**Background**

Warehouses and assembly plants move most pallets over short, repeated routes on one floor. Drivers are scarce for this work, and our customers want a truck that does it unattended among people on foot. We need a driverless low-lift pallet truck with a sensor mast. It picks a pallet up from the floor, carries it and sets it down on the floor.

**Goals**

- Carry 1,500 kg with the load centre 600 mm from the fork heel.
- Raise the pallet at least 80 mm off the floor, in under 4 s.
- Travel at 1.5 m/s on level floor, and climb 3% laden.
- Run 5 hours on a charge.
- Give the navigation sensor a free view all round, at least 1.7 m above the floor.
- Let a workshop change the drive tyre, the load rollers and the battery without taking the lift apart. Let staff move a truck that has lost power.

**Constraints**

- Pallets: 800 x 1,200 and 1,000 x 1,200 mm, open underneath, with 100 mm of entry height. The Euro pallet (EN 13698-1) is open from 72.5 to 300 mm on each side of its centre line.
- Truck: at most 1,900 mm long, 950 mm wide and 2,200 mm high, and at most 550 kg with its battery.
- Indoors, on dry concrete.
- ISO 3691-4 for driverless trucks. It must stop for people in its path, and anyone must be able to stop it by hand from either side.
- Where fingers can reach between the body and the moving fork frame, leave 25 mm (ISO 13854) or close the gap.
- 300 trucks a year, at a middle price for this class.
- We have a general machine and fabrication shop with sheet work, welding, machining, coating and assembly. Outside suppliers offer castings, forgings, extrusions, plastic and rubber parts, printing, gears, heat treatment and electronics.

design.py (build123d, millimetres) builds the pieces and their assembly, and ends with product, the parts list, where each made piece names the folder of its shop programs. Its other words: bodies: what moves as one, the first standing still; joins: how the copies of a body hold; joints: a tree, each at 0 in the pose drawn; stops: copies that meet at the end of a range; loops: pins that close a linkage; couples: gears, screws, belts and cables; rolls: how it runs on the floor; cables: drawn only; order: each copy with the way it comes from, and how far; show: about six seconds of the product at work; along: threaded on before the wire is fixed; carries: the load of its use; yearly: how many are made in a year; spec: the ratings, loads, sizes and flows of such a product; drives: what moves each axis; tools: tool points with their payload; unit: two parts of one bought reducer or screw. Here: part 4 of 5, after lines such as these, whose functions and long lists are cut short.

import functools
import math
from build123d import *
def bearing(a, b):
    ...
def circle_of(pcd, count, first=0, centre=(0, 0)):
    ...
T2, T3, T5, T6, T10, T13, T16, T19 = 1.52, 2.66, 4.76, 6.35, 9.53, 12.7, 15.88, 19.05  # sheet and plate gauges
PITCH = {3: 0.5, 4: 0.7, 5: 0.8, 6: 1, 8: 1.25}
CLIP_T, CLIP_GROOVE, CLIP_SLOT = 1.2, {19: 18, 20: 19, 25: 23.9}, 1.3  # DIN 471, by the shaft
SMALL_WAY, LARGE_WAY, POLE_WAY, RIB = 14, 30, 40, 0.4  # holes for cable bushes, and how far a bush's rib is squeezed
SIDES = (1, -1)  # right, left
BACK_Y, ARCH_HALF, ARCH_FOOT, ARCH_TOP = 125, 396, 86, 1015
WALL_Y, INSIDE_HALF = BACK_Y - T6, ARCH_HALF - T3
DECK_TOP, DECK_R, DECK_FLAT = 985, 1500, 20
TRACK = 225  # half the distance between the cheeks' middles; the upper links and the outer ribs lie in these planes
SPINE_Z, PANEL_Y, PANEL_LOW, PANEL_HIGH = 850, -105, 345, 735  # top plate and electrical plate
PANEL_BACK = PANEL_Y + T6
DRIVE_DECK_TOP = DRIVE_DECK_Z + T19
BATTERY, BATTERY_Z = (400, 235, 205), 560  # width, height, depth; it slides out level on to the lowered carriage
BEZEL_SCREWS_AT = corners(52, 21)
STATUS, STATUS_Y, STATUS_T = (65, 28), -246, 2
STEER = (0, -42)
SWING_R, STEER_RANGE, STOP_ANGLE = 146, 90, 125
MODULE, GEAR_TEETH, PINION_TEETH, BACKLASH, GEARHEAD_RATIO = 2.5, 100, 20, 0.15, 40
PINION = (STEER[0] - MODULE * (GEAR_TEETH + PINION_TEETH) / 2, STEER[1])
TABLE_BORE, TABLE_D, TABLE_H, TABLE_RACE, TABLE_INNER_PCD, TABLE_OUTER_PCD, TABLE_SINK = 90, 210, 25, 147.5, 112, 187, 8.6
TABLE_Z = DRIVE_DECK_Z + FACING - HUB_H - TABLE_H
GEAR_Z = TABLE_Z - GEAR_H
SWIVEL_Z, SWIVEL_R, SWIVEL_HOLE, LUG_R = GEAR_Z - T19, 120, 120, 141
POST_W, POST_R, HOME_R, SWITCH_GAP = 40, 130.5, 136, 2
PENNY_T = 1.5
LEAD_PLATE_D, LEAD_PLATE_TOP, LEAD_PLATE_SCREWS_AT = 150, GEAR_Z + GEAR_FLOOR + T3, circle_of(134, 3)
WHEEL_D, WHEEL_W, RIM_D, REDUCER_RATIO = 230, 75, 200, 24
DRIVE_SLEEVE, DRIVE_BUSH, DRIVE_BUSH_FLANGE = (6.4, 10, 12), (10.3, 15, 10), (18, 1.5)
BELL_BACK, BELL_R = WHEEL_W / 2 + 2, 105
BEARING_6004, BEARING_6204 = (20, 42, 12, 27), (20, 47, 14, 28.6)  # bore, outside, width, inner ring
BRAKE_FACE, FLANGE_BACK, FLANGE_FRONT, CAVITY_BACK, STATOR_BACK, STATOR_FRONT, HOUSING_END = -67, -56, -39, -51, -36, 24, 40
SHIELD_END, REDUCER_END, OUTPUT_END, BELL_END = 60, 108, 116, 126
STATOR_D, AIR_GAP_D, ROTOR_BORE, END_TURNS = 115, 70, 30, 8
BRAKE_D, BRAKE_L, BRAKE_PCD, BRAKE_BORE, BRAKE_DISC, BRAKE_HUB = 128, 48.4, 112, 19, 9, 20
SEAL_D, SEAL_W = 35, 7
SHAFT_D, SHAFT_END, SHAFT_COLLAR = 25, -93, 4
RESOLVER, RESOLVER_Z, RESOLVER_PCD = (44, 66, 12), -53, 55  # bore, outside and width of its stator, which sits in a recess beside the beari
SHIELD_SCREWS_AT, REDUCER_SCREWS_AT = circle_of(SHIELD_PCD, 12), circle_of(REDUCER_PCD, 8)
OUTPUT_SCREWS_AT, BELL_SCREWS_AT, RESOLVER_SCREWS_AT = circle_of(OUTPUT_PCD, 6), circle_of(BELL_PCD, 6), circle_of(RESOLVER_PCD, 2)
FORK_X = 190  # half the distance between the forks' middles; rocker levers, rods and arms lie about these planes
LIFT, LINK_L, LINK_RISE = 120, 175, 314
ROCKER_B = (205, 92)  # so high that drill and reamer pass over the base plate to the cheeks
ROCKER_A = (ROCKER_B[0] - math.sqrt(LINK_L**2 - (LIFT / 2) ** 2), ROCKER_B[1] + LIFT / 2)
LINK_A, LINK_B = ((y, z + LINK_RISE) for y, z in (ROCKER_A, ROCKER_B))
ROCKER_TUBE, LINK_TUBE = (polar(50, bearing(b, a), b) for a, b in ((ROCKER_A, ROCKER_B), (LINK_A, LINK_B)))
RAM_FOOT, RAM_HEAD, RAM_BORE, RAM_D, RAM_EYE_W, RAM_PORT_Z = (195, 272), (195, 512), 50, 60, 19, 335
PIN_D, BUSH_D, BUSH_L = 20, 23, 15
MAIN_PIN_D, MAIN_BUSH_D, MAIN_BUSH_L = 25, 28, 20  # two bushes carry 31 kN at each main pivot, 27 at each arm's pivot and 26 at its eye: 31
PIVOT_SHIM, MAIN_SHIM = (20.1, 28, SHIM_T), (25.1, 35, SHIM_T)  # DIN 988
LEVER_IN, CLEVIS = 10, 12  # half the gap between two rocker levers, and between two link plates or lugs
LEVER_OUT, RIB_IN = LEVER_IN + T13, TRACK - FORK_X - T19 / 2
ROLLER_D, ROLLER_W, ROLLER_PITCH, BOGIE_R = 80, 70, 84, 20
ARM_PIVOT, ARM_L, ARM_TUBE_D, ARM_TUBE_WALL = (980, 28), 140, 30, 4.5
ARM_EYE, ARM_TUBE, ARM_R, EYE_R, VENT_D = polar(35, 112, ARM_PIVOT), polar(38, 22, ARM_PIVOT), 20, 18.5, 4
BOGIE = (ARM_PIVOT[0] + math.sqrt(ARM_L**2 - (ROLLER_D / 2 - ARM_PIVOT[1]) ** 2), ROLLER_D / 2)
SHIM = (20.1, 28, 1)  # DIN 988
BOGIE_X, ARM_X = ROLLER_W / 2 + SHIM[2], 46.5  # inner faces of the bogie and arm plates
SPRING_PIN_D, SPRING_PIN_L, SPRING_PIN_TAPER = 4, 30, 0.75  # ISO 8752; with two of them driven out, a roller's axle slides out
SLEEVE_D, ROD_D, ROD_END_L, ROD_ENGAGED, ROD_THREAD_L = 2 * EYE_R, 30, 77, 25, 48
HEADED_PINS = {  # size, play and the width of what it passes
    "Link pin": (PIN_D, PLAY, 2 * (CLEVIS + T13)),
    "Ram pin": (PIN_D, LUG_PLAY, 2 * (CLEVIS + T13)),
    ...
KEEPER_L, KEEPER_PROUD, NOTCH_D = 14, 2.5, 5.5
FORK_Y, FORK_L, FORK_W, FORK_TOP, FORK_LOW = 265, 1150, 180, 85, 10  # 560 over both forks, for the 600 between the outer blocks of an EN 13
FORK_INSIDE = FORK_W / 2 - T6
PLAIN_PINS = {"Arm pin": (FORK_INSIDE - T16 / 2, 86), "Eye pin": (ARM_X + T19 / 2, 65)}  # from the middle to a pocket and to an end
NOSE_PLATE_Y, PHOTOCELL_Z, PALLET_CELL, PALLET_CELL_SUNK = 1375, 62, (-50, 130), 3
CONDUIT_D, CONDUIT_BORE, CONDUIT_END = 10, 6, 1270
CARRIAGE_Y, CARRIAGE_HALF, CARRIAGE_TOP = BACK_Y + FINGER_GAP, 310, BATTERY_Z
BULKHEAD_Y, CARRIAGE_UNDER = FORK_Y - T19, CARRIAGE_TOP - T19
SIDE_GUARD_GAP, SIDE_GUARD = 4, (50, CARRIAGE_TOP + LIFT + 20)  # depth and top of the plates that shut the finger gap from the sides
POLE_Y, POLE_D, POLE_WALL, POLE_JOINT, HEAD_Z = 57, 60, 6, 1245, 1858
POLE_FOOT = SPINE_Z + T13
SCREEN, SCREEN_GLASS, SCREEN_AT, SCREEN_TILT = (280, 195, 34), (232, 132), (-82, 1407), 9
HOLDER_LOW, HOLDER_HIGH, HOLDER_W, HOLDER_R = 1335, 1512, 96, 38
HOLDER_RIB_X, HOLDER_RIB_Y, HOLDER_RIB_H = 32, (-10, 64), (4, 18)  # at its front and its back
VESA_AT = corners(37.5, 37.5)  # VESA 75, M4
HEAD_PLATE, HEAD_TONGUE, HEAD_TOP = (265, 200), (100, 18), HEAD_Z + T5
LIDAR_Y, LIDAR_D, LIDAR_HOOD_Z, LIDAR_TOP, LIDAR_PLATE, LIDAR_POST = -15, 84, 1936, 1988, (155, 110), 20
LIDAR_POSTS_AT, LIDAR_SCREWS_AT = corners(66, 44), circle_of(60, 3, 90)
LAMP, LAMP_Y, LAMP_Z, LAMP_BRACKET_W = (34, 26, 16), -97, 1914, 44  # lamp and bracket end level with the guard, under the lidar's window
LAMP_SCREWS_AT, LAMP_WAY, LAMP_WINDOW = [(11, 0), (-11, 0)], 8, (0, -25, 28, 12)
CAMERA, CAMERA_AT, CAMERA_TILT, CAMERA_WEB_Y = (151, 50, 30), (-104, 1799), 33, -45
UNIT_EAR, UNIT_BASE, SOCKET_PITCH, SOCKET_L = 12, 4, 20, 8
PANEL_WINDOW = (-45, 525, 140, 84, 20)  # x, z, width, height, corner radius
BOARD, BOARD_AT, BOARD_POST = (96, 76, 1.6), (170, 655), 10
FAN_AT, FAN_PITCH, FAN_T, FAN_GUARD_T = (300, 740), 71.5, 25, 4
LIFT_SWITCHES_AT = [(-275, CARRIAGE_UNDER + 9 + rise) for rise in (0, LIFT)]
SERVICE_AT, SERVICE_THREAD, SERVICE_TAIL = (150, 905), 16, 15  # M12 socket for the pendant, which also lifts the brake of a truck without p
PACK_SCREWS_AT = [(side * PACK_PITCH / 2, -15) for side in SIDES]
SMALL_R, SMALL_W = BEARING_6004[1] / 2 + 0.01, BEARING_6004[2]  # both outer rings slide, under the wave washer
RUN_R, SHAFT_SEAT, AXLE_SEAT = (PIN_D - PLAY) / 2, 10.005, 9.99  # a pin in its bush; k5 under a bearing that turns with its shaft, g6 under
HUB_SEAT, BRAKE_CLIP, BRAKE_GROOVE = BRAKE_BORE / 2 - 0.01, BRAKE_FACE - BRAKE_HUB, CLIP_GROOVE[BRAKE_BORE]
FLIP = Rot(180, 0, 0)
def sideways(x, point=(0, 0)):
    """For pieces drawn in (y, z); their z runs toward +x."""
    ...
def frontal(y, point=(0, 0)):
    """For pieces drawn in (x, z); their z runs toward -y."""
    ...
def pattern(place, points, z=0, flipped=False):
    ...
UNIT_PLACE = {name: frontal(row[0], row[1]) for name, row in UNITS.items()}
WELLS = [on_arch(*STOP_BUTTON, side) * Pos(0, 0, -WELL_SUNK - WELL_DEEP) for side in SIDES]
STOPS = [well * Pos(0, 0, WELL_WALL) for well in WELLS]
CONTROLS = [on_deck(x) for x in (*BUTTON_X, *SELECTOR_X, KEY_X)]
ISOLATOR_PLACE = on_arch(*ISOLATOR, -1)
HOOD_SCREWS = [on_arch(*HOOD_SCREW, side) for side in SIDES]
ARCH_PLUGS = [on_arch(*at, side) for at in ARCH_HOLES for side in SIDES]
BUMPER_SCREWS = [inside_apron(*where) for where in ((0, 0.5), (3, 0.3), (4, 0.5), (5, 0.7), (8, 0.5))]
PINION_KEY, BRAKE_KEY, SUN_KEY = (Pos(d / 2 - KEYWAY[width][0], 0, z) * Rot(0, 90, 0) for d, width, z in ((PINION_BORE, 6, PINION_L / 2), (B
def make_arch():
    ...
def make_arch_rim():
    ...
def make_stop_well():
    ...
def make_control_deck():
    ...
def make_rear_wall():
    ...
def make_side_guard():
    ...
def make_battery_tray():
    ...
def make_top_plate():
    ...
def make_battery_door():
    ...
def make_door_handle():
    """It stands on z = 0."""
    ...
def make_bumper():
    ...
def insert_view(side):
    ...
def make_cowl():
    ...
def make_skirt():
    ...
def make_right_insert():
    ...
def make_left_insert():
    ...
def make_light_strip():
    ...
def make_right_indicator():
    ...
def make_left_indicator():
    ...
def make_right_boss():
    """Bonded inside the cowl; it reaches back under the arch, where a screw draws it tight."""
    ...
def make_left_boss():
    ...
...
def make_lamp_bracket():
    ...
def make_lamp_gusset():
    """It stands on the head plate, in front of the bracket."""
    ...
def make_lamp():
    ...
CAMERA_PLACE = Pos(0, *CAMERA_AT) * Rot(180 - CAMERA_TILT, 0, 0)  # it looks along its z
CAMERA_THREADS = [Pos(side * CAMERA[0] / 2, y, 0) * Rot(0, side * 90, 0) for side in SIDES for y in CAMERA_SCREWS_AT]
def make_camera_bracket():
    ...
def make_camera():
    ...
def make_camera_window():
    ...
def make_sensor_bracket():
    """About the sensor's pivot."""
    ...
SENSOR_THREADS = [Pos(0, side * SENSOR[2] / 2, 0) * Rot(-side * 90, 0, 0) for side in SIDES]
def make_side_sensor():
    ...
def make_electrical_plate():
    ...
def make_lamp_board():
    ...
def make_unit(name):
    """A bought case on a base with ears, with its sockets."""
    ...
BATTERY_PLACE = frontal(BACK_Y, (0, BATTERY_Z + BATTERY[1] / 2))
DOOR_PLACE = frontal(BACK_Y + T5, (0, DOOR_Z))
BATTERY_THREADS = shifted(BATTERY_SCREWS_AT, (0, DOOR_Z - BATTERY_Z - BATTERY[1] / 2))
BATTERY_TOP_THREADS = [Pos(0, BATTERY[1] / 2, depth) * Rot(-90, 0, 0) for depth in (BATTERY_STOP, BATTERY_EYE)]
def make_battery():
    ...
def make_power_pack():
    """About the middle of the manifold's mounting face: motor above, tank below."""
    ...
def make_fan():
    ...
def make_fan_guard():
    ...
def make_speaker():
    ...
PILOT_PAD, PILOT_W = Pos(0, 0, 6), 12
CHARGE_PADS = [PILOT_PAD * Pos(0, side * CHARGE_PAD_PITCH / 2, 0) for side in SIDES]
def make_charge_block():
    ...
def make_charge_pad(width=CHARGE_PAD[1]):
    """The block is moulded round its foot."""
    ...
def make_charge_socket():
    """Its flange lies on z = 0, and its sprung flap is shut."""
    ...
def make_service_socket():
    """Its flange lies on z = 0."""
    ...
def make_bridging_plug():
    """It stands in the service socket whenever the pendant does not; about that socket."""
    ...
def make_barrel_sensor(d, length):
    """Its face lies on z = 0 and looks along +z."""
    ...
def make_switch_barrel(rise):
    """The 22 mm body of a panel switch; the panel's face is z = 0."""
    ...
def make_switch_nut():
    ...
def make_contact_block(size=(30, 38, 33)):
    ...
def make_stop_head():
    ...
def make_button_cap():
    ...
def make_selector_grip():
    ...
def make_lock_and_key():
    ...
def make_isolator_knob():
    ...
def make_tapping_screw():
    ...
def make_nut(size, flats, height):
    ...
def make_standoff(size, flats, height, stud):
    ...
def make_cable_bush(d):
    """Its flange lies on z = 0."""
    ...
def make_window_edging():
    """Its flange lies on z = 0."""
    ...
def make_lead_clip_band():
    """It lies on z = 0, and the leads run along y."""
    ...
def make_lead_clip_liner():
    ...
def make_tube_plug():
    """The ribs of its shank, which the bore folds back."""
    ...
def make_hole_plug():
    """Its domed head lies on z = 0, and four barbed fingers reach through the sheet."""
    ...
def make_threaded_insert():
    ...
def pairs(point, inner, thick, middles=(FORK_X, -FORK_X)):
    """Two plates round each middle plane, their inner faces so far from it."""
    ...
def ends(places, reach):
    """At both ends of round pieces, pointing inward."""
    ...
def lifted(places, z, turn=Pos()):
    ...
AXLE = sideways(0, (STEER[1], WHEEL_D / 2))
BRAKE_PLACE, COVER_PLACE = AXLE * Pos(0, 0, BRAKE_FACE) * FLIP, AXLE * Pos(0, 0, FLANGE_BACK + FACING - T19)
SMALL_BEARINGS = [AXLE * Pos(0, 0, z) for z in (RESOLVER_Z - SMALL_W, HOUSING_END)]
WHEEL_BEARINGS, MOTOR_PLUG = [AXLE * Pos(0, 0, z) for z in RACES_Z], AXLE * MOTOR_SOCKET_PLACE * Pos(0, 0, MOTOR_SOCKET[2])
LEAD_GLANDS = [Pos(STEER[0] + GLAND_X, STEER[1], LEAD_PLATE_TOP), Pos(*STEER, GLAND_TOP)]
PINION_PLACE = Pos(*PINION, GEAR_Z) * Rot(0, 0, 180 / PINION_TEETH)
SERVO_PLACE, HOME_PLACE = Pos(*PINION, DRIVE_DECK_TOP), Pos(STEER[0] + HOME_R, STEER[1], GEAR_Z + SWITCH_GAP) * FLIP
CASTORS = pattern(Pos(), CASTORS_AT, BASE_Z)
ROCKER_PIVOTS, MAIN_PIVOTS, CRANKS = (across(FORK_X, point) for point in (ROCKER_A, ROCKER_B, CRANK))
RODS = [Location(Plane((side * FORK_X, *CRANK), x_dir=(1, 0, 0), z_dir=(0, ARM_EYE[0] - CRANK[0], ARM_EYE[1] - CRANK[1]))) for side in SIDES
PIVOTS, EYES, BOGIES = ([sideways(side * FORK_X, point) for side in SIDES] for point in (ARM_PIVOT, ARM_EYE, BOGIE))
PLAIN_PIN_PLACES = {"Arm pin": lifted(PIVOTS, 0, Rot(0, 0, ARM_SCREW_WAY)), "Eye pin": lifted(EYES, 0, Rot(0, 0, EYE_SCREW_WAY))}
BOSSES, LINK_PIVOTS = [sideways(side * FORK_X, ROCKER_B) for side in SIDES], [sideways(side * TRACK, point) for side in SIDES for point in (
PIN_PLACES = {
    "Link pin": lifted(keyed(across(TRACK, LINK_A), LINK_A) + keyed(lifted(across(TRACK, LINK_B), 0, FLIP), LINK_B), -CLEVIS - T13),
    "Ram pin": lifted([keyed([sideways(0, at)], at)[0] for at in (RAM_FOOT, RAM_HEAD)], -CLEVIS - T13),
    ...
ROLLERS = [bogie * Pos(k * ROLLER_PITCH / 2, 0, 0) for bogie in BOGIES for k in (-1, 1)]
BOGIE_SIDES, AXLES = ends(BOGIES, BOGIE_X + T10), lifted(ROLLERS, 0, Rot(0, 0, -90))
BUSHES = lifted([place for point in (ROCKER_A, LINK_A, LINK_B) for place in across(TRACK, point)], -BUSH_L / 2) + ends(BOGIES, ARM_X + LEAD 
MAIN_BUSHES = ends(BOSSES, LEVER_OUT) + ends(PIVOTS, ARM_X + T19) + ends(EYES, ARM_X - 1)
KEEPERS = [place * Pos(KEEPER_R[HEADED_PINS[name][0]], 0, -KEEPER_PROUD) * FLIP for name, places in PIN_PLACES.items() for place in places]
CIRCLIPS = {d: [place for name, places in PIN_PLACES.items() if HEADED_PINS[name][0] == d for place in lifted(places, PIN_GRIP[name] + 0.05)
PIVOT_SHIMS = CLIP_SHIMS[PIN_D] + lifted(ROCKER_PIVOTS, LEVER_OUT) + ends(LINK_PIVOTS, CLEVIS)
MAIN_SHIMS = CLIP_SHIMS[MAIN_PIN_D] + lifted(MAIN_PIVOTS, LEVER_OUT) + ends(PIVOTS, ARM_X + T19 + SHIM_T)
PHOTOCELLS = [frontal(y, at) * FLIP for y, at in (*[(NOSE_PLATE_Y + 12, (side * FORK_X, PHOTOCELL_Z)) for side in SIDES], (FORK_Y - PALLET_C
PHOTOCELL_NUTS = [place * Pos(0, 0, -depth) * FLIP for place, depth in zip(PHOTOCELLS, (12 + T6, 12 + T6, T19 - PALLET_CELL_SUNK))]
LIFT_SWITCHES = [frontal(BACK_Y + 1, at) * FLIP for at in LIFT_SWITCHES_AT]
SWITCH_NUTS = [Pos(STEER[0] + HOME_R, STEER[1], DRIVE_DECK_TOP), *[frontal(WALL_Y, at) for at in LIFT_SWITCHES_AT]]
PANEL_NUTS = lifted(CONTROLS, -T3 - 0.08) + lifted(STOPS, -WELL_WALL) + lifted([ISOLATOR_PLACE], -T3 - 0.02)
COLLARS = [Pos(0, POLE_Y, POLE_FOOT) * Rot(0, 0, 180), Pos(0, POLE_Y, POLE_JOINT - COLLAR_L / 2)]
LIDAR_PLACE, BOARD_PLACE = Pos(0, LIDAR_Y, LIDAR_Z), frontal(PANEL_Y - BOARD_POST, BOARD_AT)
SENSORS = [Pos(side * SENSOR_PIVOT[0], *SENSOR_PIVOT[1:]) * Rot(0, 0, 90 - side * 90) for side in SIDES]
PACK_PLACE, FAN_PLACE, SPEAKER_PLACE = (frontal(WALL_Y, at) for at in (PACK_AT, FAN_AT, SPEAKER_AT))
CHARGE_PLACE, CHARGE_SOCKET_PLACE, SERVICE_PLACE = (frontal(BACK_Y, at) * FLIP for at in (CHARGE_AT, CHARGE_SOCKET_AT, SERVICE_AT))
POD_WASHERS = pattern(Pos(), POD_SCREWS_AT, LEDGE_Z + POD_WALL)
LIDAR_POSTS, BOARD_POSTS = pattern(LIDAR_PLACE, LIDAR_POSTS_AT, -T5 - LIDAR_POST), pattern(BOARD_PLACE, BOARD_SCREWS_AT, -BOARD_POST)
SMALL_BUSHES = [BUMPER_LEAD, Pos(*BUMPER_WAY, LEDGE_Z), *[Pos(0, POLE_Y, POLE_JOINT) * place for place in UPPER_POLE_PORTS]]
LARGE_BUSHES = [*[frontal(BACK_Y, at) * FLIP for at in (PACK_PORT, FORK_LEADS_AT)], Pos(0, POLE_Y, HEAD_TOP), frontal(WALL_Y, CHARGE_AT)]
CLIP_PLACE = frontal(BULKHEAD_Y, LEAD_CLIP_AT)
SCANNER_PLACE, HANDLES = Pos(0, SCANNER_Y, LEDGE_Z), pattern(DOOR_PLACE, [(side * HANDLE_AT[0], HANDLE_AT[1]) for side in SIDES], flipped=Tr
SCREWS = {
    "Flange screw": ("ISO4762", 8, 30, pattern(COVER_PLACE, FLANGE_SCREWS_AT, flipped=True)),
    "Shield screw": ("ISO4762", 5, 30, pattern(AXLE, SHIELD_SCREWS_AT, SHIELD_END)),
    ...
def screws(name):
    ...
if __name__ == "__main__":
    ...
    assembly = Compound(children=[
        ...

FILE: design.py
        Pos(0, WALL_Y, BATTERY_Z - T6) * make_battery_tray(),  # Battery tray-1
        Pos(0, 0, SPINE_Z) * make_top_plate(),  # Top plate-1
        frontal(BACK_Y) * make_rear_wall(),  # Rear wall-1
        *[place * make_side_guard() for place in pairs((0, 0), CARRIAGE_HALF + SIDE_GUARD_GAP, T5, [0])],  # Side guard
        Location() * make_arch(),  # Arch-1
        frontal(T3) * make_arch_rim(),  # Arch rim-1
        Pos(0, 0, DECK_TOP) * make_control_deck(),  # Control deck-1
        *[place * make_stop_well() for place in WELLS],  # Stop well
        *[place * make_hole_plug() for place in ARCH_PLUGS],  # Hole plug
        *[place * make_collar() for place in COLLARS],  # Collar
        Location() * make_bumper(),  # Bumper-1
        # hood
        Location() * make_cowl(),  # Cowl-1
        Location() * make_skirt(),  # Skirt-1
        Location(insert_view(1)) * make_right_insert(),  # Right insert-1
        Location(insert_view(-1)) * make_left_insert(),  # Left insert-1
        Location() * make_light_strip(),  # Light strip-1
        Location() * make_right_indicator(),  # Right indicator-1
        Location() * make_left_indicator(),  # Left indicator-1
        Location() * make_right_boss(),  # Right boss-1
        Location() * make_left_boss(),  # Left boss-1
        *[place * make_threaded_insert() for place in lifted(HOOD_SCREWS, -T3 - 0.02)],  # Threaded insert
        Location() * make_pod(),  # Pod-1
        BEZEL_PLACE * make_pod_bezel(),  # Pod bezel-1
        *[place * make_tapping_screw() for place in pattern(BEZEL_PLACE, BEZEL_SCREWS_AT, T2)],  # Bezel screw
        STATUS_PLACE * Pos(0, 0, -STATUS_T) * make_status_window(),  # Status window-1
        *[place * make_ring(6.4, 30, PENNY_T) for place in POD_WASHERS],  # Pod washer
        SCANNER_PLACE * make_scanner(),  # Scanner-1
        SCANNER_PLACE * SCANNER_SOCKET * make_scanner_plug(),  # Scanner plug-1
        # steering
        Pos(*STEER, TABLE_Z + TABLE_H) * make_turntable_hub(),  # Turntable hub-1
        Pos(*STEER, TABLE_Z) * make_turntable_inner(),  # Turntable inner ring-1
        Pos(*STEER, TABLE_Z) * make_turntable_outer(),  # Turntable outer ring-1
        Pos(*STEER, GEAR_Z) * make_ring_gear(),  # Ring gear-1
        Pos(*STEER, SWIVEL_Z) * make_swivel_plate(),  # Swivel plate-1
        SERVO_PLACE * make_steering_motor(),  # Steering motor-1
        PINION_PLACE * make_steering_shaft(),  # Steering shaft-1
        PINION_PLACE * make_pinion(),  # Pinion-1
        PINION_PLACE * PINION_KEY * make_key(6, 28),  # Pinion key-1
        PINION_PLACE * FLIP * make_ring(6.4, 25, PENNY_T),  # Pinion washer-1
        HOME_PLACE * make_barrel_sensor(12, 85),  # Home switch-1
        Pos(*STEER, LEAD_PLATE_TOP - T3) * make_lead_plate(),  # Lead plate-1
        Location() * make_lead_bracket(),  # Lead bracket-1
        *[place * make_lead_gland() for place in LEAD_GLANDS],  # Lead gland
        # hub motor and wheel
        COVER_PLACE * make_wheel_bracket(),  # Wheel bracket-1
        AXLE * make_motor_housing(),  # Motor housing-1
        AXLE * MOTOR_SOCKET_PLACE * make_motor_socket(),  # Motor socket-1
        MOTOR_PLUG * make_motor_plug(),  # Motor plug-1
        AXLE * make_stator(),  # Stator-1
        AXLE * Pos(0, 0, STATOR_BACK) * make_ring(ROTOR_BORE, AIR_GAP_D, STATOR_FRONT - STATOR_BACK),  # Rotor-1
        AXLE * make_rotor_shaft(),  # Rotor shaft-1
        *[place * make_bearing_inner(BEARING_6004) for place in SMALL_BEARINGS],  # Shaft bearing inner ring
        *[place * make_bearing_outer(BEARING_6004) for place in SMALL_BEARINGS],  # Shaft bearing outer ring
        AXLE * Pos(0, 0, HOUSING_END + SMALL_W) * make_wave_washer(),  # Wave washer-1
        AXLE * make_motor_shield(),  # Motor shield-1
        AXLE * Pos(0, 0, SHIELD_END + 2 - SEAL_W) * make_shaft_seal(),  # Shaft seal-1
        AXLE * make_reducer_case(),  # Reducer case-1
        AXLE * make_reducer_sun(),  # Reducer sun-1
        AXLE * make_reducer_output(),  # Reducer output-1
        AXLE * SUN_KEY * make_key(5, 16),  # Sun key-1
        *[place * make_wheel_bearing_inner() for place in WHEEL_BEARINGS],  # Wheel bearing inner ring
        *[place * make_wheel_bearing_outer() for place in WHEEL_BEARINGS],  # Wheel bearing outer ring
        AXLE * make_wheel_rim(),  # Wheel rim-1
        AXLE * make_tyre(),  # Tyre-1
        AXLE * make_wheel_bell(),  # Wheel bell-1
        *[place * make_ring(*DRIVE_SLEEVE) for place in pattern(AXLE, BELL_SCREWS_AT, WHEEL_W / 2)],  # Drive sleeve
        *[place * make_drive_bush() for place in pattern(AXLE, BELL_SCREWS_AT, BELL_BACK)],  # Drive bush
        BRAKE_PLACE * make_brake_body(),  # Brake body-1
        BRAKE_PLACE * make_brake_disc(),  # Brake disc-1
        AXLE * BRAKE_KEY * make_key(6, 16),  # Brake key-1
        AXLE * Pos(0, 0, BRAKE_CLIP - CLIP_T) * make_circlip(BRAKE_BORE),  # Brake circlip-1
        AXLE * Pos(0, 0, STATOR_BACK - SHAFT_COLLAR) * FLIP * make_ring(SHAFT_D, RESOLVER[0] - 1, RESOLVER[2] - 1),  # Resolver rotor-1
        AXLE * Pos(0, 0, RESOLVER_Z) * make_resolver_stator(),  # Resolver stator-1
        COVER_PLACE * make_brake_cover(),  # Brake cover-1
        *[place * make_castor_plate() for place in CASTORS],  # Castor plate
        *[place * make_castor_fork() for place in CASTORS],  # Castor fork
        *[place * sideways(0, CASTOR_AXLE) * make_castor_wheel() for place in CASTORS],  # Castor wheel
        # fork carriage
        frontal(FORK_Y) * make_bulkhead(),  # Bulkhead-1
        Pos(0, CARRIAGE_Y, CARRIAGE_UNDER) * make_carriage_top(),  # Carriage top-1
        *[place * make_carriage_side() for place in pairs((0, 0), CARRIAGE_HALF - T6, T6, [0])],  # Carriage side
        *[place * make_carriage_rib() for place in pairs(ROCKER_B, RIB_IN, T19)],  # Carriage rib
        *[place * make_carriage_lug() for place in pairs(RAM_HEAD, CLEVIS, T13, [0])],  # Carriage lug
        *[Pos(side * FORK_X, 0, 0) * make_fork() for side in SIDES],  # Fork
        *[Pos(side * FORK_X, 0, 0) * make_fork_tip() for side in SIDES],  # Fork tip
        *[place * make_pivot_block() for place in pairs(ARM_PIVOT, FORK_INSIDE - T16, T16)],  # Pivot block
        *[frontal(NOSE_PLATE_Y, (side * FORK_X, 0)) * make_nose_plate() for side in SIDES],  # Nose plate
        *[frontal((FORK_Y + CONDUIT_END) / 2, at) * make_conduit() for at in CONDUITS_AT],  # Conduit
        *[place * make_barrel_sensor(18, 45) for place in PHOTOCELLS],  # Photocell
        *[place * make_nut(18, 24, 4) for place in PHOTOCELL_NUTS],  # Photocell nut
        # linkage
        sideways(0, ROCKER_TUBE) * make_rocker_tube(),  # Rocker tube-1
        *[place * make_tube_plug() for place in ends([sideways(0, ROCKER_TUBE)], ROCKER_TUBE_L / 2)],  # Tube plug
        *[place * make_rocker_lever() for place in pairs(ROCKER_A, LEVER_IN, T13)],  # Rocker lever
        *[place * make_rocker_boss() for place in BOSSES],  # Rocker boss
        *[place * make_link_plate() for place in pairs(LINK_A, CLEVIS, T13, (TRACK, -TRACK))],  # Link plate
        *[sideways(side * TRACK, LINK_TUBE) * make_link_spacer() for side in SIDES],  # Link spacer
        *[place * make_pin("Link pin") for place in PIN_PLACES["Link pin"]],  # Link pin
        *[place * make_pin("Ram pin") for place in PIN_PLACES["Ram pin"]],  # Ram pin
        *[place * make_pin("Crank pin") for place in PIN_PLACES["Crank pin"]],  # Crank pin
        *[place * make_pin("Rocker pin") for place in PIN_PLACES["Rocker pin"]],  # Rocker pin
        *[place * make_pin("Main pin") for place in PIN_PLACES["Main pin"]],  # Main pin
        *[place * make_circlip(PIN_D) for place in CIRCLIPS[PIN_D]],  # Circlip
        *[place * make_circlip(MAIN_PIN_D) for place in CIRCLIPS[MAIN_PIN_D]],  # Main circlip
        *[place * make_spring_pin(KEEPER_L) for place in KEEPERS],  # Keeper
        *[place * make_bush(PIN_D, BUSH_D, BUSH_L) for place in BUSHES],  # Bush
        *[place * make_bush(MAIN_PIN_D, MAIN_BUSH_D, MAIN_BUSH_L) for place in MAIN_BUSHES],  # Main bush
        *[place * make_ring(*PIVOT_SHIM, 0.1) for place in PIVOT_SHIMS],  # Pivot shim
        *[place * make_ring(*MAIN_SHIM, 0.1) for place in MAIN_SHIMS],  # Main shim
        Pos(0, *RAM_FOOT) * make_ram_barrel(),  # Ram barrel-1
        Pos(0, *RAM_HEAD) * make_ram_rod(),  # Ram rod-1
        *[place * make_rod_end() for place in RODS],  # Rod end
        *[place * make_rod_end_ball() for place in CRANKS],  # Rod end ball
        *[place * make_nut(20, 30, 10) for place in lifted(RODS, ROD_END_L)],  # Rod nut
        *[place * make_push_rod() for place in lifted(RODS, ROD_END_L - ROD_ENGAGED)],  # Push rod
        *[place * make_rod_sleeve() for place in EYES],  # Rod sleeve

        *[place * make_plain_pin("Eye pin") for place in PLAIN_PIN_PLACES["Eye pin"]],  # Eye pin
        *[place * make_arm_plate() for place in pairs(ARM_PIVOT, ARM_X, T19)],  # Arm plate
        *[sideways(side * FORK_X, ARM_TUBE) * make_arm_tube() for side in SIDES],  # Arm tube
        *[place * make_plain_pin("Arm pin") for place in PLAIN_PIN_PLACES["Arm pin"]],  # Arm pin
        *[place * make_bogie_plate() for place in BOGIE_SIDES],  # Bogie plate
        *[place * FLIP * make_trunnion() for place in BOGIE_SIDES],  # Trunnion
        *[axle * place * Pos(0, 0, SPRING_PIN_L / 2 - AXLE_SEAT) * make_spring_pin(SPRING_PIN_L) for axle in AXLES for place in AXLE_CROSS_HOLES],  # Bogie spring pin
        *[place * make_roller_axle() for place in AXLES],  # Roller axle
        *[place * make_ring(*SHIM, 0.1) for place in ends(ROLLERS, BOGIE_X)],  # Roller shim
        *[place * make_load_roller() for place in ROLLERS],  # Load roller
        *[place * make_bearing_inner(BEARING_6204) for place in ends(ROLLERS, ROLLER_W / 2)],  # Roller bearing inner ring
        *[place * make_bearing_outer(BEARING_6204) for place in ends(ROLLERS, ROLLER_W / 2)],  # Roller bearing outer ring
        # pole, screen and head
        Pos(0, POLE_Y, POLE_FOOT) * make_lower_pole(),  # Lower pole-1
        Pos(0, POLE_Y, ARCH_TOP) * make_pole_grommet(),  # Pole grommet-1
        Pos(0, POLE_Y, POLE_JOINT) * make_upper_pole(),  # Upper pole-1
        Location() * make_screen_holder(),  # Screen holder-1
        *[place * make_holder_rib() for place in pairs((0, HOLDER_HIGH), HOLDER_RIB_X, T5, [0])],  # Holder rib
        SCREEN_PLACE * make_screen_case(),  # Screen case-1
        SCREEN_PLACE * Pos(0, 0, SCREEN[2] - 3) * make_screen_glass(),  # Screen glass-1
        Pos(0, 0, HEAD_Z) * make_head_plate(),  # Head plate-1
        Pos(0, 0, HEAD_TOP) * make_guard(),  # Guard-1
        *[place * make_standoff(4, 7, LIDAR_POST, 6) for place in LIDAR_POSTS],  # Lidar post
        LIDAR_PLACE * Pos(0, 0, -T5) * make_lidar_plate(),  # Lidar plate-1
        LIDAR_PLACE * make_lidar_base(),  # Lidar base-1
        Pos(0, LIDAR_Y, LIDAR_HOOD_Z) * make_lidar_hood(),  # Lidar hood-1
        Location() * make_lamp_bracket(),  # Lamp bracket-1
        *[place * make_lamp_gusset() for place in pairs((LAMP_Y, HEAD_TOP), LAMP_BRACKET_W / 2 - T3, T3, [0])],  # Lamp gusset
        LAMP_PLACE * make_lamp(),  # Lamp-1
        Location() * make_camera_bracket(),  # Camera bracket-1
        CAMERA_PLACE * make_camera(),  # Camera-1
        CAMERA_PLACE * Pos(0, 0, CAMERA[2] / 2) * make_camera_window(),  # Camera window-1
        *[place * make_sensor_bracket() for place in SENSORS],  # Sensor bracket
        *[place * make_side_sensor() for place in SENSORS],  # Side sensor
        # electrics and hydraulics
        frontal(PANEL_BACK) * make_electrical_plate(),  # Electrical plate-1
        frontal(PANEL_Y, PANEL_WINDOW[:2]) * make_window_edging(),  # Window edging-1
        UNIT_PLACE["Traction drive"] * make_unit("Traction drive"),  # Traction drive-1
        UNIT_PLACE["Power block"] * make_unit("Power block"),  # Power block-1
        UNIT_PLACE["Steering drive"] * make_unit("Steering drive"),  # Steering drive-1
        UNIT_PLACE["Converter"] * make_unit("Converter"),  # Converter-1
        UNIT_PLACE["Safety controller"] * make_unit("Safety controller"),  # Safety controller-1
        UNIT_PLACE["Navigation controller"] * make_unit("Navigation controller"),  # Navigation controller-1
        UNIT_PLACE["Main fuse"] * make_unit("Main fuse"),  # Main fuse-1
        UNIT_PLACE["Contactor"] * make_unit("Contactor"),  # Contactor-1
        UNIT_PLACE["Control fuse"] * make_unit("Control fuse"),  # Control fuse-1
        BOARD_PLACE * make_lamp_board(),  # Lamp board-1
        *[place * make_standoff(3, 5.5, BOARD_POST, 6) for place in BOARD_POSTS],  # Board post
        BATTERY_PLACE * make_battery(),  # Battery-1
        DOOR_PLACE * make_battery_door(),  # Battery door-1
        *[place * make_door_handle() for place in HANDLES],  # Door handle
        PACK_PLACE * make_power_pack(),  # Power pack-1
        FAN_PLACE * make_fan(),  # Fan-1
        FAN_PLACE * Pos(0, 0, FAN_T) * make_fan_guard(),  # Fan guard-1
        SPEAKER_PLACE * make_speaker(),  # Speaker-1
        CHARGE_PLACE * make_charge_block(),  # Charge block-1
        *[CHARGE_PLACE * place * make_charge_pad() for place in CHARGE_PADS],  # Charge pad
        CHARGE_PLACE * PILOT_PAD * make_charge_pad(PILOT_W),  # Pilot pad-1
        CHARGE_SOCKET_PLACE * make_charge_socket(),  # Charge socket-1
        SERVICE_PLACE * make_service_socket(),  # Service socket-1
        SERVICE_PLACE * make_bridging_plug(),  # Bridging plug-1
        *[place * make_barrel_sensor(12, 45) for place in LIFT_SWITCHES],  # Lift switch
        *[place * make_nut(12, 18, 6) for place in SWITCH_NUTS],  # Switch nut
        *[place * make_switch_barrel(11) for place in CONTROLS[:2]],  # Button barrel
        *[place * make_button_cap() for place in CONTROLS[:2]],  # Button cap
        *[place * make_contact_block() for place in CONTROLS[:2]],  # Button contacts
        *[place * make_switch_barrel(9) for place in CONTROLS[2:4]],  # Selector barrel
        *[place * make_selector_grip() for place in CONTROLS[2:4]],  # Selector grip
        *[place * make_contact_block() for place in CONTROLS[2:4]],  # Selector contacts
        CONTROLS[4] * make_switch_barrel(9),  # Key switch barrel-1
        CONTROLS[4] * make_lock_and_key(),  # Key switch lock-1
        CONTROLS[4] * make_contact_block(),  # Key switch contacts-1
        *[place * make_switch_barrel(11) for place in STOPS],  # Stop button barrel
        *[place * make_stop_head() for place in STOPS],  # Stop button head
        *[place * make_contact_block() for place in STOPS],  # Stop button contacts
        ISOLATOR_PLACE * make_switch_barrel(3),  # Isolator barrel-1
        ISOLATOR_PLACE * make_isolator_knob(),  # Isolator knob-1
        ISOLATOR_PLACE * make_contact_block((48, 56, 45)),  # Isolator contacts-1
        *[place * make_switch_nut() for place in PANEL_NUTS],  # Panel nut
        *[place * make_cable_bush(SMALL_WAY) for place in SMALL_BUSHES],  # Small cable bush
        *[place * make_cable_bush(LARGE_WAY) for place in LARGE_BUSHES],  # Large cable bush
        Pos(0, POLE_Y, SPINE_Z) * FLIP * make_cable_bush(POLE_WAY),  # Pole cable bush-1
        CLIP_PLACE * make_lead_clip_band(),  # Lead clip band-1
        CLIP_PLACE * make_lead_clip_liner(),  # Lead clip liner-1
        # screws
        *screws("Flange screw"),  # Flange screw
        *screws("Shield screw"),  # Shield screw
        *screws("Reducer screw"),  # Reducer screw
        *screws("Output screw"),  # Output screw
        *screws("Bell screw"),  # Bell screw
        *screws("Connector screw"),  # Connector screw
        *screws("Lead plate screw"),  # Lead plate screw
        *screws("Lead bracket screw"),  # Lead bracket screw
        *screws("Brake screw"),  # Brake screw
        *screws("Cover screw"),  # Cover screw
        *screws("Resolver screw"),  # Resolver screw
        *screws("Turntable screw"),  # Turntable screw
        *screws("Hub screw"),  # Hub screw
        *screws("Gearhead screw"),  # Gearhead screw
        *screws("Pinion screw"),  # Pinion screw
        *screws("Castor screw"),  # Castor screw
        *screws("Pin screw"),  # Pin screw
        *screws("Bumper screw"),  # Bumper screw
        *screws("Scanner screw"),  # Scanner screw
        *screws("Pack screw"),  # Pack screw
        *screws("Plate screw"),  # Plate screw
        *screws("Unit screw"),  # Unit screw
        *screws("Board screw"),  # Board screw
        *screws("Fan screw"),  # Fan screw
        *screws("Speaker screw"),  # Speaker screw
        *screws("Charge screw"),  # Charge screw
        *screws("Socket screw"),  # Socket screw
        *screws("Battery screw"),  # Battery screw
        *screws("Door screw"),  # Door screw
        *screws("Battery stop"),  # Battery stop
        *screws("Pole screw"),  # Pole screw
        *screws("Screen screw"),  # Screen screw
        *screws("Guard screw"),  # Guard screw
        *screws("Lidar screw"),  # Lidar screw
        *screws("Post screw"),  # Post screw
        *screws("Lamp screw"),  # Lamp screw
        *screws("Camera screw"),  # Camera screw
        *screws("Sensor screw"),  # Sensor screw
        *screws("Clip screw"),  # Clip screw
        *screws("Hood screw"),  # Hood screw
        *screws("Pod screw"),  # Pod screw
    ])


# ---- Product ----
X, Y, Z, LEFT, FRONT, BELOW = (1, 0, 0), (0, 1, 0), (0, 0, 1), (-1, 0, 0), (0, -1, 0), (0, 0, -1)
STEEL, GREY, BLACK = "mild steel S235", "#58595c paint", "#232325 paint"
HANDS = ((1, "right", X), (2, "left", LEFT))


def each(name, count, first=1):
    return [f"{name}-{k}" for k in range(first, first + count)]


def of_hand(k, *kinds):
    """The copies (name, how many a side) of the right or the left side."""
    return [copy for name, count in kinds for copy in each(name, count, (k - 1) * count + 1)]


def one(*names):
    return [f"{name}-1" for name in names]


def all_screws(*names):
    return [copy for name in names for copy in each(name, len(SCREWS[name][3]))]


def point(place, *at):
    return [round(v, 3) for v in (place * Pos(*at)).position]


def way(place, *at):
    return [round(v, 5) for v in (place * Pos(*(at or Z))).position - place.position]


def made(material, finish, *names):
    return {name: {"folder": name.lower().replace(" ", "_"), "material": material, "finish": finish} for name in names}


def bought(name, material, finish, grams, *threads):
    return {"bought": name, "material": material, "finish": finish, "grams": grams} | ({"threads": [t for group in threads for t in group]} if threads else {})


def thread(d, places, depth, pitch=None, male=False):
    return [{"male": male, "d": d, "pitch": pitch or PITCH[d], "from": point(place, 0, 0, 0), "to": point(place, 0, 0, -depth)} for place in places]


def panel_switch(name, sold_as, knob, finish, collar="black plastic"):
    return {
        f"{name} barrel": bought(sold_as, "pa6", collar, 14, thread(22, [Pos(0, 0, -0.5)], 13.5, 1.5, True)),
        f"{name} {knob}": bought(sold_as, "pa6", finish, 14),
        f"{name} contacts": bought(sold_as, "pa6", "grey plastic", 180 if name == "Isolator" else 28),
    }


TURNTABLE = "bolted crossed roller bearing 90 x 210 x 25, static 76.8 kN"
GEARMOTOR = f"servo gearmotor 48 V 400 W 1.27 N m 3000 rpm, planetary gearhead {GEARHEAD_RATIO}:1, two-channel multi-turn absolute encoder"
MOTOR = "frameless brushless motor 115 x 60, 48 V 1.8 kW, 5.8 N m at 3000 rpm, 14 N m peak"
FEEDBACK = "frameless resolver 66 x 12, bore 25, shielded, two channels"
REDUCER = "two-stage planetary reducer 24:1, size 110, flange output on taper roller bearings for 5 kN radial and 6 kN axial, 330 N m peak, 500 N m in an emergency stop"
BRAKE = "spring-applied brake with springs for 7 N m and threads for two hand-release screws, 24 V, bore 19, 128 x 48.4"  # it slows the empty truck at 0.34 g; the load rollers would lift at 0.52
WHEEL_BEARING = "sealed deep groove ball bearing 61828-2RS C3, 140 x 175 x 18"
MOTOR_CONNECTOR = "keyed and latched motor connector, flange socket with plug, 3 x 60 A and 10 signal contacts, IP65"
SPRUNG_CASTOR = "sprung swivel castor, polyurethane wheel 80 x 43, 300 kg, 600 N of preload at its fitted height, 20 mm of travel above that and 5 below"
RAM = "single-acting hydraulic cylinder 50/40 x 120, eye ends for 20 mm pins, 180 bar, with a steel sleeve 66 x 2 on its rod over the barrel"
ROD_END = "female rod end ISO 12240-4 series E, M20 x 1.5, bore 20, 57 kN static"
TOUCHSCREEN = "10-inch industrial touchscreen 24 V 10 W, VESA 75"
LIDAR = "navigation lidar 24 V 10 W, 360 degrees, Ethernet"
DEPTH_CAMERA = "depth camera 24 V 5 W, 0.2 to 5 m, Ethernet"
P_CLIP = "P-clip 9 mm, band 12 wide, rubber-lined steel, M5"
CHARGER = "charging contact plate 60 V 60 A, two poles and a pilot contact"

PIECES = {
    **made(STEEL, "#2e2f31 paint", "Base plate", "Apron", "Slot floor", "Slot wall"),
    **made(STEEL, GREY, "Cheek", "Drive deck", "Stop post", "Cross plate", "Ram lug", "Battery tray", "Top plate", "Rear wall", "Side guard", "Arch", "Arch rim", "Control deck", "Stop well", "Battery door", "Door handle"),
    **made(STEEL, GREY, "Bulkhead", "Carriage top", "Carriage side", "Carriage lug", "Fork", "Fork tip", "Pivot block", "Nose plate", "Conduit"),
    **made("structural steel S355", GREY, "Carriage rib"),
    **made(STEEL, BLACK, "Collar", "Lower pole", "Upper pole", "Screen holder", "Holder rib", "Head plate", "Guard", "Lamp bracket", "Lamp gusset", "Camera bracket", "Sensor bracket", "Lidar plate", "Pod bezel", "Lead plate", "Lead bracket"),
    **made("structural steel S355", BLACK, "Swivel plate", "Wheel bracket", "Rocker tube", "Rocker lever", "Rocker boss", "Link plate", "Link spacer", "Push rod", "Rod sleeve", "Arm plate", "Arm tube", "Bogie plate"),
    **made("structural steel S355", "blackened steel", "Turntable hub", "Motor housing", "Motor shield", "Wheel rim", "Wheel bell"),
    **made("alloy steel 42CrMo4", "blackened steel", "Rotor shaft", "Ring gear", "Pinion", "Roller axle", "Trunnion"),  # tempered as sold, about 30 HRC
    **made("case-hardening steel 16MnCr5", "steel", *HEADED_PINS, *PLAIN_PINS),
    **made("aluminium 5052-H32", "aluminium", "Electrical plate"),
    **made("ABS", "#cfd0d2 paint", "Cowl"),
    **made("ABS", "#222325 plastic", "Skirt", "Right insert", "Left insert"),
    **made("ABS", "#38383c plastic", "Pod", "Right boss", "Left boss", "Brake cover"),
    **made("acrylic", "white plastic", "Status window"),
    **made("FR4", "#1f6b3a plastic", "Lamp board"),
    "Bumper": bought("pressure-sensitive safety edge 35 x 27 on its rail, two channels, bent to order", "rubber EPDM", "#3c3c3f rubber", 1500, thread(6, lifted(BUMPER_SCREWS, -T6), 12)),  # the threads are steel nuts in its rail
    "Light strip": bought("flexible LED band in a PVC diffuser, cyan, 24 V 8 W", "PVC", "#10e6f0 plastic", 60),
    "Right indicator": bought("flexible LED band in a PVC diffuser, amber, 24 V 1.5 W", "PVC", "#f2e200 plastic", 10),
    "Left indicator": bought("flexible LED band in a PVC diffuser, amber, 24 V 1.5 W", "PVC", "#f2e200 plastic", 10),
    "Threaded insert": {"bought": "INSERT M5x8"},
    "Bezel screw": {"bought": "TAPPING 2.9x9.5", "finish": "blackened steel"},
    "Pod washer": bought("large or penny washer M6, 30 x 1.5, zinc steel", "mild steel", "zinc steel", 7.9),
    "Pinion washer": bought("large or penny washer M6, 25 x 1.5, zinc steel", "mild steel", "zinc steel", 5.4),
    "Scanner": bought("safety laser scanner 24 V 4 W, 275 degrees, 3 m protective field, switched field sets, two OSSD outputs", "aluminium", "#18181a plastic", 650, thread(12, [SCANNER_SOCKET * FLIP], SOCKET_L, 1, True)),
    "Scanner plug": bought("straight M12 plug, 8 poles, moulded on its cable", "pa6", "black plastic", 12, thread(12, [FLIP], SOCKET_L, 1)),
    "Turntable inner ring": bought(TURNTABLE, "bearing steel", "ground steel", 1859, thread(8, pattern(Pos(), circle_of(TABLE_INNER_PCD, 12), TABLE_H), TABLE_H)),
    "Turntable outer ring": bought(TURNTABLE, "bearing steel", "ground steel", 3041),
    "Steering motor": bought(GEARMOTOR, "aluminium", "black paint", 3900),
    "Steering shaft": bought(GEARMOTOR, "steel", "steel", 330, thread(6, [Pos(0, 0, 0.5) * FLIP], 17.5)),
    "Pinion key": bought("parallel key DIN6885 A 6 x 6 x 28, steel C45", "steel C45", "bright steel", 7.5),
    "Brake key": bought("parallel key DIN6885 A 6 x 6 x 16, steel C45", "steel C45", "bright steel", 4.2),
    "Sun key": bought("parallel key DIN6885 A 5 x 5 x 16, steel C45", "steel C45", "bright steel", 2.9),
    "Home switch": bought("inductive proximity sensor M12 x 1, long body, 24 V, 4 mm", "brass", "nickel", 45, thread(12, [Pos()], 85, 1, True)),
    "Lift switch": bought("diffuse photoelectric sensor M12 x 1 with background suppression, 24 V, 50 mm", "brass", "nickel", 25, thread(12, [Pos()], 45, 1, True)),
    "Switch nut": {"bought": "ISO4035 M12x1"},
    "Photocell": bought("diffuse photoelectric sensor M18 x 1, 24 V, 300 mm", "brass", "nickel", 45, thread(18, [Pos()], 45, 1, True)),
    "Photocell nut": bought("sensor lock nut M18 x 1, 24 across flats", "brass", "nickel", 8, thread(18, [Pos(0, 0, 4)], 4, 1)),
    "Stator": bought(MOTOR, "electrical steel and copper", "copper", 3200),
    "Motor socket": bought(MOTOR_CONNECTOR, "pa6", "black plastic", 18),
    "Motor plug": bought(MOTOR_CONNECTOR, "pa6", "black plastic", 22),
    "Lead gland": bought("multi-cable strain relief grommet for a 50 mm hole, 3 x 5 and 2 x 4 mm, EPDM", "rubber EPDM", "black rubber", 22),
    "Rotor": bought(MOTOR, "steel and magnets", "nickel", 1380),
    **{f"Shaft bearing {ring} ring": {"bought": "BEARING 6004"} for ring in ("inner", "outer")},
    "Wave washer": bought("wave spring washer for bearing 6004, 41.6 x 35 x 0.5, 75 N", "spring steel", "spring steel", 1.558) | {"flexible": True},
    **{f"Roller bearing {ring} ring": {"bought": "BEARING 6204"} for ring in ("inner", "outer")},
    "Wheel bearing inner ring": bought(WHEEL_BEARING, "bearing steel", "ground steel", 530),
    "Wheel bearing outer ring": bought(WHEEL_BEARING, "bearing steel", "ground steel", 400),
    "Shaft seal": bought("rotary shaft seal 20 x 35 x 7, type A, nbr", "rubber NBR", "black rubber", 10),
    "Reducer case": bought(REDUCER, "steel", "blackened steel", 2400, thread(6, pattern(Pos(), REDUCER_SCREWS_AT, SHIELD_END, flipped=True), 14)),
    "Reducer sun": bought(REDUCER, "steel", "steel", 100),
    "Reducer output": bought(REDUCER, "steel", "steel", 1050, thread(8, pattern(Pos(), OUTPUT_SCREWS_AT, OUTPUT_END), 13)),
    "Tyre": bought("bolt-on tyre 230 x 75 x 200, polyurethane 93 Shore A on a turned steel band with a flange for 6 x M6", "polyurethane", "#3a2f28 plastic", 2470),  # tread and band are one
    "Drive sleeve": bought("spacer sleeve 6.4 x 10 x 12, steel", "steel", "zinc steel", 4.4),
    "Drive bush": bought("flanged coupling bush 10.3 x 15 x 10, polyurethane 90 Shore A", "polyurethane", "#e8861a plastic", 1.4),
    "Brake body": bought(BRAKE, STEEL, "zinc steel", 2344),
    "Brake disc": bought(BRAKE, "steel hub, aluminium disc with linings", "black linings", 255),
    "Resolver rotor": bought(FEEDBACK, "electrical steel", "steel", 80),
    "Resolver stator": bought(FEEDBACK, "electrical steel and copper", "steel", 150),
    "Castor plate": bought(SPRUNG_CASTOR, "steel", "zinc steel", 570),
    "Castor fork": bought(SPRUNG_CASTOR, "steel", "zinc steel", 740),
    "Castor wheel": bought(SPRUNG_CASTOR, "polyurethane on cast iron", "#3a2f28 plastic", 750),
    "Circlip": bought("shaft circlip DIN 471 20 x 1.2, groove 19 x 1.3", "spring steel", "blackened spring steel", 1.3) | {"flexible": True},
    "Main circlip": bought("shaft circlip DIN 471 25 x 1.2, groove 23.9 x 1.3", "spring steel", "blackened spring steel", 1.9) | {"flexible": True},
    "Brake circlip": bought("shaft circlip DIN 471 19 x 1.2, groove 18 x 1.3", "spring steel", "blackened spring steel", 1.2) | {"flexible": True},
    "Small cable bush": bought("ribbed push-in cable bush for a 14 mm hole, EPDM", "rubber EPDM", "black rubber", 1),
    "Large cable bush": bought("ribbed push-in cable bush for a 30 mm hole, EPDM", "rubber EPDM", "black rubber", 2),
    "Pole cable bush": bought("ribbed push-in cable bush for a 40 mm hole, EPDM", "rubber EPDM", "black rubber", 3),
    "Pole grommet": bought("lip grommet for a 70 mm hole and a 60 mm tube, EPDM", "rubber EPDM", "black rubber", 5),
    "Hole plug": bought("hole plug 12 mm, domed head 15.5, panel 0.8 to 3.2", "pa66", "black plastic", 0.59),
    "Window edging": bought("ribbed edge protector strip for 6 mm plate, EPDM, cut to length", "rubber EPDM", "black rubber", 9),
    "Lead clip band": bought(P_CLIP, "zinc steel", "zinc steel", 5.2),
    "Lead clip liner": bought(P_CLIP, "rubber", "black rubber", 1) | {"flexible": True},
    "Tube plug": bought("end plug for round tube of 30 bore", "LDPE", "black plastic", 6),
    "Bush": bought("wrapped composite bush 20 x 23 x 15", "mild steel strip with sintered bronze and PTFE lining", "tin-plated steel", 11.4),
    "Main bush": bought("wrapped composite bush 25 x 28 x 20", "mild steel strip with sintered bronze and PTFE lining", "tin-plated steel", 18.7),
    "Bogie spring pin": bought("slotted spring pin ISO 8752 4 x 30, heavy duty, 11.24 kN", "spring steel", "oiled spring steel", 1.77),
    "Keeper": bought("slotted spring pin ISO 8752 4 x 14, heavy duty, 11.24 kN", "spring steel", "oiled spring steel", 0.83),
    "Roller shim": bought("shim ring 20 x 28 x 1, steel, DIN 988", "steel", "bright steel", 2.4),
    "Pivot shim": bought("shim ring 20 x 28 x 2, steel, DIN 988", "steel", "bright steel", 4.7),
    "Main shim": bought("shim ring 25 x 35 x 2, steel, DIN 988", "steel", "bright steel", 7.4),
    "Ram barrel": bought(RAM, "steel", "black paint", 1900),
    "Ram rod": bought(RAM, "steel", "chrome", 2350),
    "Rod end": bought(ROD_END, "steel", "zinc steel", 290, thread(20, [Pos(0, 0, ROD_END_L)], 33, 1.5)),
    "Rod end ball": bought(ROD_END, "bearing steel", "steel", 35),
    "Rod nut": {"bought": "ISO4035 M20x1.5"},
    "Load roller": bought("pallet truck load roller 80 x 70, polyurethane on a steel core, seats for 6204", "polyurethane on steel", "#e8861a plastic", 850),
    "Screen case": bought(TOUCHSCREEN, "aluminium", "#1c1c1e plastic", 1500, thread(4, pattern(Pos(), VESA_AT, flipped=True), 9)),
    "Screen glass": bought(TOUCHSCREEN, "glass", "#ececec paint", 150),
    "Lidar post": bought("male-female hexagon standoff M4 x 20 + 6, 7 across flats, brass", "brass", "nickel", 7.1, thread(4, [Pos(0, 0, -1.05)], 4.95, male=True), thread(4, [Pos(0, 0, LIDAR_POST)], 6)),
    "Board post": bought("male-female hexagon standoff M3 x 10 + 6, 5.5 across flats, brass", "brass", "brass", 2.2, thread(3, [Pos(0, 0, -0.75)], 5.25, male=True), thread(3, [Pos(0, 0, BOARD_POST)], 6)),
    "Lidar base": bought(LIDAR, "aluminium", "#202022 paint", 600, thread(4, pattern(Pos(), LIDAR_SCREWS_AT, flipped=True), 9)),
    "Lidar hood": bought(LIDAR, "PC", "#9c2a26 plastic", 150),
    "Lamp": bought("LED warning lamp 24 V 3 W in a die-cast case", "aluminium", "#2a2b2d paint", 35, thread(4, pattern(Pos(), LAMP_SCREWS_AT, flipped=True), 9)),
    "Camera": bought(DEPTH_CAMERA, "aluminium", "#77787a paint", 330, thread(4, CAMERA_THREADS, 8)),
    "Camera window": bought(DEPTH_CAMERA, "glass", "#101012 plastic", 6),
    "Side sensor": bought("time-of-flight obstacle sensor 24 V 2 W", "aluminium", "#1c1c1e plastic", 110, thread(4, SENSOR_THREADS, 8)),
    "Traction drive": bought("brushless motor drive 48 V 50 A, 120 A peak, 24 V logic, CAN, resolver input, safety bus with safe speed, safe stop and safe torque off, brake output 24 V 1.5 A", "aluminium", "#23467a paint", 1200),
    "Power block": bought("power distribution block 60 V 150 A with fused branches, precharge relay and resistor", "pa6", "#b03028 plastic", 500),
    "Steering drive": bought("servo drive 48 V 12 A, 36 A peak, 24 V logic, CAN, safety bus with safe position and safe torque off", "aluminium", "#23467a paint", 500),
    "Converter": bought("DC-DC converter 48 V to 24 V 240 W", "aluminium", "aluminium", 450),
    "Safety controller": bought("safety controller 24 V 5 W, safety bus, two-channel inputs and outputs of 2 A", "PC", "#e6c20e plastic", 450),
    "Navigation controller": bought("navigation controller 24 V 25 W with Wi-Fi, CAN, Ethernet and I/O", "aluminium", "#55585c paint", 1400),
    "Main fuse": bought("fuse 58 V 125 A in a covered holder", "pa6", "black plastic", 120),
    "Contactor": bought("main contactor 48 V 150 A, 24 V coil", "pa6", "black plastic", 480),
    "Control fuse": bought("fuse 58 V 10 A in a covered holder", "pa6", "black plastic", 50),
    "Battery": bought("lithium iron phosphate battery 48 V 52 Ah in a steel case, with protection board, thermistors, CAN, and two fused charging ports whose relays the charger's pilot voltage closes", "steel", "#2a4a36 paint", 38000, thread(6, pattern(Pos(), BATTERY_THREADS, flipped=True), 12), thread(8, BATTERY_TOP_THREADS, 14)),
    "Power pack": bought("hydraulic power pack 48 V 1.2 kW, 5 l/min at 100 bar, 1 l tank, start solenoid, check valve, relief valve at 110 bar, 24 V lowering valve with flow regulator", "aluminium", "#3b3d40 paint", 11500, thread(8, pattern(Pos(), PACK_SCREWS_AT, flipped=True), 16)),
    "Fan": bought("fan 80 x 25, 24 V 2 W", "PBT", "black plastic", 80),
    "Fan guard": bought("finger guard 80 x 80, moulded", "ABS", "black plastic", 14),
    "Speaker": bought("speaker 66 mm, 8 ohm 5 W", "steel", "black plastic", 110),
    "Charge block": bought(CHARGER, "pa6", "black plastic", 70),
    "Charge pad": bought(CHARGER, "copper", "copper", 30),
    "Pilot pad": bought(CHARGER, "copper", "copper", 15),
    "Charge socket": bought("panel charging socket 60 V 50 A with a pilot contact and a sprung flap", "pa6", "black plastic", 70),
    "Service socket": bought("M12 panel socket, 12 poles, M16 x 1.5 mounting thread", "brass", "nickel", 20, thread(SERVICE_THREAD, [Pos()], SERVICE_TAIL, 1.5, True), thread(12, [Pos(0, 0, 4)], 9, 1)),
    "Bridging plug": bought("M12 bridging plug, 12 poles", "pa6", "#e6c20e plastic", 9, thread(12, [Pos(0, 0, 4)], 8, 1, True)),
    **panel_switch("Button", "push button for a 22 mm hole, raised cap, one make contact", "cap", "#2a2a2c plastic"),
    **panel_switch("Selector", "selector switch for a 22 mm hole, two positions, one make contact", "grip", "black plastic"),
    **panel_switch("Key switch", "key switch for a 22 mm hole, with its key, two make contacts, 60 V 10 A", "lock", "chrome"),
    **panel_switch("Stop button", "emergency stop button for a 22 mm hole, latching, two break contacts", "head", "#e0141e plastic", "#e6c20e plastic"),
    **panel_switch("Isolator", "push-pull battery isolator switch 22 mm, 60 V 125 A", "knob", "black plastic"),
    "Panel nut": bought("fixing ring M22 x 1.5 for panel switches", "pa6", "grey plastic", 4, thread(22, [Pos()], 6, 1.5)),
    **{name: {"bought": f"{standard} M{size}x{length}"} | ({"finish": "blackened steel"} if standard == "ISO7380" and name != "Pod screw" else {}) for name, (standard, size, length, _) in SCREWS.items()},
}
for piece, threads in {
    "Push rod": thread(20, [FLIP], ROD_THREAD_L - 4, 1.5, True),
    "Drive deck": thread(12, [Pos(HOME_R, 0, T19)], T19, 1),
    "Rear wall": thread(12, pattern(Pos(), LIFT_SWITCHES_AT, T6), T6, 1) + thread(SERVICE_THREAD, [Pos(*SERVICE_AT, T6)], T6, 1.5),
    "Nose plate": thread(18, [Pos(0, PHOTOCELL_Z, T6)], T6, 1),
    "Bulkhead": thread(18, [Pos(*PALLET_CELL, T19)], T19, 1),
}.items():
    PIECES[piece]["threads"] = threads


def arm_swing(height):
    return math.degrees(math.asin((height + ARM_PIVOT[1] - BOGIE[1]) / ARM_L)) + bearing(ARM_PIVOT, BOGIE)


# Each headed pin with its keeper, and with the shim and the circlip at its far end
PINS = [copy for name, places in PIN_PLACES.items() for copy in each(name, len(places))]
ON_PIN = dict(zip(PINS, zip(each("Keeper", 12), each("Pivot shim", 10) + each("Main shim", 2), each("Circlip", 10) + each("Main circlip", 2))))


def pinned(*pins):
    return [copy for pin in pins for copy in (pin, *ON_PIN[pin])]


BODIES = {
    "frame": one("Base plate"),
    "swivel": one("Turntable outer ring", "Ring gear", "Swivel plate", "Wheel bracket", "Motor housing", "Stator", "Motor shield", "Shaft seal", "Reducer case", "Brake body", "Resolver stator", "Wave washer", "Brake cover")
    + one("Motor socket", "Motor plug", "Lead plate", "Lead gland") + each("Shaft bearing outer ring", 2) + each("Wheel bearing inner ring", 2)
    + all_screws("Flange screw", "Shield screw", "Reducer screw", "Brake screw", "Cover screw", "Resolver screw", "Turntable screw", "Connector screw", "Lead plate screw"),
    "pinion": one("Steering shaft", "Pinion", "Pinion key", "Pinion washer", "Pinion screw"),
    "wheel": one("Tyre", "Wheel rim", "Wheel bell", "Reducer output") + each("Wheel bearing outer ring", 2) + each("Drive sleeve", 6) + each("Drive bush", 6) + all_screws("Output screw", "Bell screw"),
    "rotor": one("Rotor shaft", "Rotor", "Reducer sun", "Sun key", "Brake disc", "Brake key", "Brake circlip", "Resolver rotor") + each("Shaft bearing inner ring", 2),
    "ram barrel": one("Ram barrel"),
    "ram rod": one("Ram rod"),
    "carriage": one("Bulkhead", "Carriage top", "Lead clip band", "Lead clip liner", "Clip screw") + [copy for name in ("Carriage side", "Carriage lug", "Fork", "Fork tip", "Nose plate", "Conduit", "Arm pin") for copy in each(name, 2)]
    + each("Carriage rib", 4) + each("Pivot block", 4) + each("Pin screw", 4) + each("Photocell", 3) + each("Photocell nut", 3) + each("Bush", 2, 5) + each("Main shim", 6, 3) + pinned("Ram pin-2", *each("Main pin", 2)),
    "rocker": one("Rocker tube") + [copy for name in ("Tube plug", "Rocker boss", "Rod end ball") for copy in each(name, 2)]
    + each("Rocker lever", 4) + each("Main bush", 4) + each("Pivot shim", 2, 11) + pinned(*each("Crank pin", 2), *each("Rocker pin", 2)),
}
JOINTS = [
    {"name": "steering", "type": "hinge", "on": "frame", "moves": "swivel", "at": [*STEER, TABLE_Z + TABLE_H / 2], "axis": Z, "range": [-STEER_RANGE, STEER_RANGE]},
    {"name": "steering pinion", "type": "hinge", "on": "frame", "moves": "pinion", "at": [*PINION, DRIVE_DECK_TOP], "axis": Z},
    {"name": "traction", "type": "hinge", "on": "swivel", "moves": "wheel", "at": point(AXLE, 0, 0, 0), "axis": X},
    {"name": "traction rotor", "type": "hinge", "on": "swivel", "moves": "rotor", "at": point(AXLE, 0, 0, 0), "axis": X},
    {"name": "ram foot", "type": "hinge", "on": "frame", "moves": "ram barrel", "at": [0, *RAM_FOOT], "axis": X},
    {"name": "lift", "type": "slide", "on": "ram barrel", "moves": "ram rod", "at": [0, *RAM_FOOT], "axis": Z, "range": [0, LIFT]},
    {"name": "ram head", "type": "hinge", "on": "ram rod", "moves": "carriage", "at": [0, *RAM_HEAD], "axis": X},
    {"name": "rocker", "type": "hinge", "on": "frame", "moves": "rocker", "at": [0, *ROCKER_A], "axis": X},
]
BOGIE_ROCK = 15  # either way from level, over sills; nothing but the floor ends a raised bogie's swing
LOOPS = [{"between": ["rocker", "carriage"], "at": [0, *ROCKER_B], "axis": X}]
WHEELS = [["traction", "Tyre-1"]]
